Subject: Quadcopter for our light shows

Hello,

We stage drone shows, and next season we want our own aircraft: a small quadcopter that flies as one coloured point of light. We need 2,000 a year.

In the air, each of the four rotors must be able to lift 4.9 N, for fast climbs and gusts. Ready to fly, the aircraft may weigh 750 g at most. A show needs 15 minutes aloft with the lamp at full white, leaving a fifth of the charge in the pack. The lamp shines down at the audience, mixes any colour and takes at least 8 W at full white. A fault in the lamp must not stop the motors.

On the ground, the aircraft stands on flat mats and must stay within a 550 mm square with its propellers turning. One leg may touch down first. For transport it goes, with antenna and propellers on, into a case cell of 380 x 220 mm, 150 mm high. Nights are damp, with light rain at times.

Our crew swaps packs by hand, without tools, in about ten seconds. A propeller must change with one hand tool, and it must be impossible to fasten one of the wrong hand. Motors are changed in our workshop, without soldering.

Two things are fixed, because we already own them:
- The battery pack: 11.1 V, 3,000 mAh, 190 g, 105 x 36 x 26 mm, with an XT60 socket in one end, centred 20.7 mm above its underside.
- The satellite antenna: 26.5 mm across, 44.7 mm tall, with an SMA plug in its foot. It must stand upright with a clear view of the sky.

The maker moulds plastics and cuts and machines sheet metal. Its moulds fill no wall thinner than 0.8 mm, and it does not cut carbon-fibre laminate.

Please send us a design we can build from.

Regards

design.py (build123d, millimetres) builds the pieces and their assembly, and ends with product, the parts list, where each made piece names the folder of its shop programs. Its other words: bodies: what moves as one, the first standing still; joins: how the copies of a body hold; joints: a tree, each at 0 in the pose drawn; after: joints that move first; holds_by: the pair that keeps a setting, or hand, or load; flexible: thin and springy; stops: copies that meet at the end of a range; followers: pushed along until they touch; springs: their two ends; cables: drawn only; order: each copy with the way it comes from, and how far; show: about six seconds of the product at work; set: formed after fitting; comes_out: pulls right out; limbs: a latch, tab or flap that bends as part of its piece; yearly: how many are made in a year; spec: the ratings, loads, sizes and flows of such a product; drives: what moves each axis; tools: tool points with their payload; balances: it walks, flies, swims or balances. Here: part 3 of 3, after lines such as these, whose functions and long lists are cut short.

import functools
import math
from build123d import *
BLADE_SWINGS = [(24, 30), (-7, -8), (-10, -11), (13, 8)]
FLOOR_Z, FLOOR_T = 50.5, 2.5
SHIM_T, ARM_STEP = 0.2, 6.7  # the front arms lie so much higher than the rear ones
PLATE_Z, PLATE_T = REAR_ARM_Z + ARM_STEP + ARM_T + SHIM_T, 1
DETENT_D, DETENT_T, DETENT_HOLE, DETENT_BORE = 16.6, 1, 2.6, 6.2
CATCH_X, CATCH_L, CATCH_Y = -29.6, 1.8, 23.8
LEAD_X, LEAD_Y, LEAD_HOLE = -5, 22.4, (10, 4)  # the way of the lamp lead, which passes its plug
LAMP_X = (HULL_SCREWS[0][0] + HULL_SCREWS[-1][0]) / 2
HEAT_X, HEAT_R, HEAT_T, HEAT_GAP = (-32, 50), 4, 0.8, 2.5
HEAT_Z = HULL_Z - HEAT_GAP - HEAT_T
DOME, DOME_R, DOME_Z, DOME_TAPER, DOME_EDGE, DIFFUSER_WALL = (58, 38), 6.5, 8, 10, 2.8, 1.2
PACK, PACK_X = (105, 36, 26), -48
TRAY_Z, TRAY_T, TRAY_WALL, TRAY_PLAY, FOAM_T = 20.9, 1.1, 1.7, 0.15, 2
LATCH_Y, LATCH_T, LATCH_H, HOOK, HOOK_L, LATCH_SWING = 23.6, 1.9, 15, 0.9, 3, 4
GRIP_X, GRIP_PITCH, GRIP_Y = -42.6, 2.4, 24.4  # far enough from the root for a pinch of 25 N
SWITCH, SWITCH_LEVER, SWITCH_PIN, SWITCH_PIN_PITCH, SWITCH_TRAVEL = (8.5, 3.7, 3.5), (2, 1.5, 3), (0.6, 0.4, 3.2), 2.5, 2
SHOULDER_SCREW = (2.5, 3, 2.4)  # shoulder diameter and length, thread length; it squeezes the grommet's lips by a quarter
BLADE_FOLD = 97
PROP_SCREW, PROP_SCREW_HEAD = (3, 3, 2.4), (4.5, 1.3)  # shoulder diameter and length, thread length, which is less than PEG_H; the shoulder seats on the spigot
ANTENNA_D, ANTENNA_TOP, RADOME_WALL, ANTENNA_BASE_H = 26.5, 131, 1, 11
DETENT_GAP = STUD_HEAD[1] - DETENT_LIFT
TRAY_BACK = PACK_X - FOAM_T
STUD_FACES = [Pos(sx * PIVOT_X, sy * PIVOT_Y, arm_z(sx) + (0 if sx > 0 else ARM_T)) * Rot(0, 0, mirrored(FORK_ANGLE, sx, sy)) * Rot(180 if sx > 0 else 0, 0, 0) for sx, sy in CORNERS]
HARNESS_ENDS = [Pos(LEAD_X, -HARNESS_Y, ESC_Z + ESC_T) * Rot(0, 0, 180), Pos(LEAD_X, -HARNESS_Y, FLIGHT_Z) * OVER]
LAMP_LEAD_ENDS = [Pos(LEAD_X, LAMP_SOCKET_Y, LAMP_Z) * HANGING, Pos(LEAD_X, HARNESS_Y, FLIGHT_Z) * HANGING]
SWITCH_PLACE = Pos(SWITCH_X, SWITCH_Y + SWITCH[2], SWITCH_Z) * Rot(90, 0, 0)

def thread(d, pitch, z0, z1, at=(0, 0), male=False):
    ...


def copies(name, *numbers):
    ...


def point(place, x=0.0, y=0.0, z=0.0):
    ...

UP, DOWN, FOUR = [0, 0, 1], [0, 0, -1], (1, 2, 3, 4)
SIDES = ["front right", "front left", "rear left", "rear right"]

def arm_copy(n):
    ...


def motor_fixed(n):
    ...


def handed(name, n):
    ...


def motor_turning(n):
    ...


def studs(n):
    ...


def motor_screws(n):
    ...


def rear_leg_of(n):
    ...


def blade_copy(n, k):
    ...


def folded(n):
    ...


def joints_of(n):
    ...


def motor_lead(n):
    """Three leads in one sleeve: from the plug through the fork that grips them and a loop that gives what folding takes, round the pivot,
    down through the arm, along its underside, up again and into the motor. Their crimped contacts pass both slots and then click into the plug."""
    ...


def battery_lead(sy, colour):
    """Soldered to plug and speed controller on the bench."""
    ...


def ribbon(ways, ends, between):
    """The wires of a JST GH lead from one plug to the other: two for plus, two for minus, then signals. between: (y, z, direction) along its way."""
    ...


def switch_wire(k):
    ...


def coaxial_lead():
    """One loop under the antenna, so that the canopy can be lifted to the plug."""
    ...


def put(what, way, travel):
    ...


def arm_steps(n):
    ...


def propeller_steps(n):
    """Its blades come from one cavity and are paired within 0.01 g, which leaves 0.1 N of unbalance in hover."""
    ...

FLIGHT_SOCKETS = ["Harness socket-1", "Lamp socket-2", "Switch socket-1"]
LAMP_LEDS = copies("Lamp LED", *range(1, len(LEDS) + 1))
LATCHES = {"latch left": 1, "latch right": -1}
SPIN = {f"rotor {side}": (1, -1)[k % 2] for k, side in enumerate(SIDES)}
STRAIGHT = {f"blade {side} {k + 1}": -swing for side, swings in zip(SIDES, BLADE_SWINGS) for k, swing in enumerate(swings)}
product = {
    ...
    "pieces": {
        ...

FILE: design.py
        "Post screw": {"bought": "ISO7380 M3x6 with locking patch"},
        "Post washer": {"bought": "ISO7089 M3"},
        "Leg screw": {"bought": "ISO4762 M2x6 with locking patch"},
        "Leg insert": {"bought": "INSERT M2x4"},
        "Front motor screw": {"bought": "ISO4762 M2x6 with locking patch"},
        "Rear motor screw": {"bought": "ISO4762 M2x10 with locking patch"},
        "Propeller screw": {"bought": "shoulder screw 3 x 3, M2, thread 2.4, low head, with locking patch", "material": "stainless steel", "finish": "stainless steel", "grams": 0.37,
                            "threads": [thread(2, 0.4, -PROP_SCREW[1], -sum(PROP_SCREW[1:]), male=True)]},
        "Canopy screw": {"bought": "ISO4762 M2x6 with locking patch"},
        "Plug screw": {"bought": "ISO4762 M2x6 with locking patch"},
        "Insert": {"bought": "INSERT M2x4"},
        "Standoff screw": {"bought": "ISO7045 M2x3 with locking patch"},
        "Board screw": {"bought": "shoulder screw 2.5 x 3, M2, with locking patch", "material": "stainless steel", "finish": "stainless steel", "grams": 0.4,
                        "threads": [thread(2, 0.4, -SHOULDER_SCREW[1], -sum(SHOULDER_SCREW[1:]), male=True)]},
        "Hull screw": {"bought": "TAPPING 2.2x9.5"},
        "Lamp screw": {"bought": "TAPPING 2.2x9.5"},
        "Controller screw": {"bought": "TAPPING 2.2x6.5"},
    },
    "bodies": {
        "body": ["Chassis-1"],
        **{f"arm {side}": [arm_copy(n), *studs(n), *motor_fixed(n), *motor_screws(n), *rear_leg_of(n)] for n, side in zip(FOUR, SIDES)},
        **{f"detent {side}": [f"Detent plate-{n}"] for n, side in zip(FOUR, SIDES)},
        **{f"rotor {side}": [*motor_turning(n), handed("Hub", n), f"Hub cap-{n}", f"Propeller screw-{n}", *copies("Blade rivet", 2 * n - 1, 2 * n)] for n, side in zip(FOUR, SIDES)},
        **{f"blade {side} {k + 1}": [blade_copy(n, k)] for n, side in zip(FOUR, SIDES) for k in (0, 1)},
        "battery": ["Battery tray-1", "Battery-1", "Foam pad-1"],
        "switch": ["Switch lever-1"],
    },

    "joins": [
        *([f"Blade rivet-{k}", f"Hub cap-{(k + 1) // 2}", "stake"] for k in range(1, 9)),
        *([f"Insert-{n}", "Canopy-1", "press"] for n in FOUR),  # knurled and melted in
        *([f"Leg insert-{n}", "Chassis-1", "press"] for n in FOUR),  # likewise
        *([stud, arm_copy(n), "press"] for n in FOUR for stud in studs(n)),  # by the ridges of their grooves
        *([plug, "Speed controller-1", "snap"] for plug in (*copies("Motor plug", *FOUR), "Harness plug-1")),
        *([f"{lead} plug-{k}", f"{lead} socket-{n}", "snap"] for lead, k, n in (("Harness", 2, 1), ("Lamp", 1, 1), ("Lamp", 2, 2), ("Switch", 1, 1))),
        *([socket, "Flight board-1", "solder"] for socket in FLIGHT_SOCKETS), ["Lamp socket-1", "Lamp board-1", "solder"],
        *([led, "Lamp board-1", "solder"] for led in LAMP_LEDS),
        ["Thermal pad-1", "Heat plate-1", "glue"], ["Lamp board-1", "Thermal pad-1", "glue"],
        ["Foam pad-1", "Battery tray-1", "glue"],
        ["Battery-1", "Battery tray-1", "rests"],  # the foam pad also presses it against the tray's front wall
    ],
    "joints": [
        *(joint for n in FOUR for joint in joints_of(n)),
        {"name": "battery", "type": "slide", "on": "body", "moves": "battery", "at": [PACK_X, 0, TRAY_Z], "axis": [-1, 0, 0], "range": [0, 145], "comes_out": True,
         "after": {name: LATCH_SWING for name in LATCHES}, "holds_by": ["Battery tray-1", "Hull-1"]},
        {"name": "switch", "type": "slide", "on": "body", "moves": "switch", "at": point(SWITCH_PLACE, z=SWITCH[2] / 2), "axis": [1, 0, 0], "range": [0, SWITCH_TRAVEL], "holds_by": ["Switch lever-1", "Switch body-1"]},
    ],
    "followers": [{"joint": f"detent {side}", "between": [f"Detent plate-{n}", studs(n)[0]], "toward": -1} for n, side in zip(FOUR, SIDES)],
    "springs": [{"copy": f"Disc spring-{n}", "from": ["body", point(face, z=ARM_STEP)], "to": [f"detent {side}", point(face, z=DETENT_GAP + DETENT_T)]} for n, side, face in zip(FOUR, SIDES, STUD_FACES)],
    "limbs": [{"name": name, "of": "Battery tray-1", "box": [[TRAY_BACK + 0.5, min(sy * (LATCH_Y - 2.5), sy * (GRIP_Y + 1)), TRAY_Z - 1], [CATCH_X + HOOK_L + 1, max(sy * (LATCH_Y - 2.5), sy * (GRIP_Y + 1)), TRAY_Z + LATCH_H + 1]],
               "at": [TRAY_BACK + 0.5, sy * (LATCH_Y - LATCH_T / 2), TRAY_Z + LATCH_H / 2], "axis": [0, 0, -sy], "range": [0, LATCH_SWING]} for name, sy in LATCHES.items()],
    "stops": [*({"joint": f"arm {side}", "at": at, "between": [arm_copy(n), "Chassis-1"]} for n, side in zip(FOUR, SIDES) for at in (0, folded(n))),
              *({"joint": f"blade {side} {k + 1}", "at": way * BLADE_FOLD - swing, "between": [blade_copy(n, k), handed("Hub", n)]}
                for n, side in zip(FOUR, SIDES) for k, swing in enumerate(BLADE_SWINGS[n - 1]) for way in (-1, 1)),
              {"joint": "battery", "at": 0, "between": ["Battery-1", "Battery plug-1"]}],
    # Direct drive: 0.0068 N m an ampere, so 5 A rated and 11 A peak, to which the speed controller is set; 9,000 rpm at most.
    # Hover takes 0.024 N m at 4,100 rpm. 0.073 N m turns this propeller at 7,100 rpm for 4.9 N, three times a rotor's share of the weight.
    "drives": [{"joint": f"rotor {side}", "by": [f"Motor stator-{n}", f"Motor magnets-{n}"], "rated": 0.035, "peak": 0.075, "speed": 54000, "brake": False} for n, side in zip(FOUR, SIDES)],
    "tools": [{"on": "Diffuser-1", "at": [LAMP_X, 0, DOME_Z], "payload_kg": 0}],
    # Rails: 11.1 V, 45 A at most, from the pack through the XT60 plug and two 16 AWG leads to the speed controller; pulling the tray isolates everything.
    #   Each motor: one 20 A sensorless channel of the speed controller, by a latching plug and three 22 AWG leads in one sleeve (11 A peak). No brakes, no encoders.
    #   11.1 V, 1.5 A, by the ten-way harness to the flight board, which sends four throttle signals back; the motors stop when these are lost.
    #   5 V, 0.5 A, behind a 1 A fuse and a diode, and from it 3.3 V for processor, inertial unit, barometer, compass, memory, Wi-Fi and RTK receiver.
    #   Switch: two wires to the flight board. Closed, it shuts the flight supply's 5 V converter down, and with it throttle signals and the lamp's own converter, as the LEDs would keep their last colour; a broken wire leaves the aircraft flying.
    #   Antenna: 3.3 V, 30 mA, by the coaxial lead.
    #   Lamp: 5 V, 1.8 A, from a converter of its own that limits a short and has its own 2 A fuse; it holds down to a pack of 6 V. The six-way lead also brings
    #   colour data at 5 V and takes back the thermistor's reading. Full white is 9 W, to which the flight board scales the colours: in the rotors' wash the heat plate runs 40 K over the air and the LEDs 60 K; a thermistor beside
    #   them dims the lamp at 80 C. On the ground the lamp shows the aircraft's state.
    "cables": [
        *(motor_lead(n) for n in FOUR),
        battery_lead(1, "red"), battery_lead(-1, "black"),
        *ribbon(10, HARNESS_ENDS, [(-LEAD_Y - 1, PLATE_Z + PLATE_T / 2, UP)]),
        *ribbon(6, LAMP_LEAD_ENDS, [(LEAD_Y, HEAT_Z + HEAT_T, UP), (LEAD_Y, FLOOR_Z, UP), (LEAD_Y + 1, PLATE_Z + PLATE_T / 2, UP)]),
        switch_wire(0), switch_wire(1),
        coaxial_lead(),
    ],
    "order": [
        {"put": ["Chassis-1"]}, put(copies("Leg insert", *FOUR), DOWN, 10),
        put(copies("Pivot post", *FOUR), UP, 15), put(copies("Post washer", *FOUR), DOWN, 10), put(copies("Post screw", *FOUR), DOWN, 10),
        put(["Battery plug-1", "Speed controller-1"], UP, 30), put(copies("Plug screw", 1, 2), DOWN, 20), put(copies("Controller screw", *FOUR), UP, 20),
        put("Harness plug-1", [0, -1, 0], 5), put(["Switch body-1", "Switch lever-1"], UP, 10),
        put("Hull-1", DOWN, 50), put(copies("Hull screw", *FOUR), UP, 25),
        put(copies("Front leg", 1, 2), DOWN, 15), put(copies("Leg screw", *FOUR), DOWN, 50),
        put(copies("Shim", *FOUR), UP, 15), put(copies("Disc spring", 1, 2), UP, 15), put(copies("Detent plate", 1, 2), UP, 15),
        *(arm_steps(n) for n in FOUR), *(put(f"@arm {n}", UP, 30) for n in FOUR),
        put(copies("Detent plate", 3, 4), UP, 15), put(copies("Disc spring", 3, 4), UP, 15), put(copies("Shim", 5, 6, 7, 8), UP, 15),
        put(copies("Motor plug", 1, 2), [1, 0, 0], 6), put(copies("Motor plug", 3, 4), [-1, 0, 0], 6),
        {"group": "top", "steps": [{"put": ["Top plate-1"]}, put(copies("Standoff", *FOUR), UP, 10), put(copies("Standoff screw", *FOUR), DOWN, 10)]},
        put("@top", UP, 20), put(copies("Pivot washer", *FOUR), UP, 10), put(copies("Pivot screw", *FOUR), UP, 15),
        {"group": "flight board", "steps": [{"put": ["Flight board-1"]}, put(FLIGHT_SOCKETS, DOWN, 8), put("Switch plug-1", [0, -1, 0], 5), put(copies("Grommet", *FOUR), UP, 8)]},
        put("@flight board", UP, 20), put(copies("Board screw", *FOUR), UP, 12), put("Harness plug-2", [0, -1, 0], 5), put("Lamp plug-2", [0, 1, 0], 5),
        {"group": "lamp board", "steps": [{"put": ["Lamp board-1"]}, put(["Lamp socket-1", *LAMP_LEDS], DOWN, 8)]},
        {"group": "lamp", "steps": [{"put": ["Heat plate-1"]}, put("Thermal pad-1", DOWN, 8), put("@lamp board", DOWN, 8)]},
        put("@lamp", DOWN, 15), put("Diffuser-1", DOWN, 15), put(copies("Lamp screw", *FOUR), DOWN, 20), put("Lamp plug-1", [0, 1, 0], 8),
        {"group": "canopy", "steps": [{"put": ["Canopy-1"]}, put(copies("Insert", *FOUR), DOWN, 10), put("Antenna jack-1", DOWN, 30), put("Jack nut-1", UP, 15)]},
        put("@canopy", UP, 35), put(copies("Canopy screw", *FOUR), DOWN, 45),
        put("Antenna seal-1", UP, 15), put(["Antenna radome-1", "Antenna base-1", "Antenna helix-1"], UP, 20),
        *(propeller_steps(n) for n in FOUR), *(put(f"@propeller {n}", UP, 20) for n in FOUR), put(copies("Propeller screw", *FOUR), UP, 15),
        {"group": "battery", "steps": [{"put": ["Battery tray-1"]}, put("Foam pad-1", [1, 0, 0], 10), put("Battery-1", UP, 35)]},
        put("@battery", [-1, 0, 0], 145),
    ],
    "show": [
        {"move": {**STRAIGHT, **{name: 360 * way for name, way in SPIN.items()}}, "seconds": 1.5},
        {"light": True, "move": {name: 3240 * way for name, way in SPIN.items()}, "seconds": 4.5, "steady": True},
    ],
    "spec": {"grams": 590, "volts": 11.1, "size": [None, None, ANTENNA_TOP],
             "loads": [{"on": handed("Hub", n), "newtons": 4.9, "way": UP} for n in FOUR]},
}
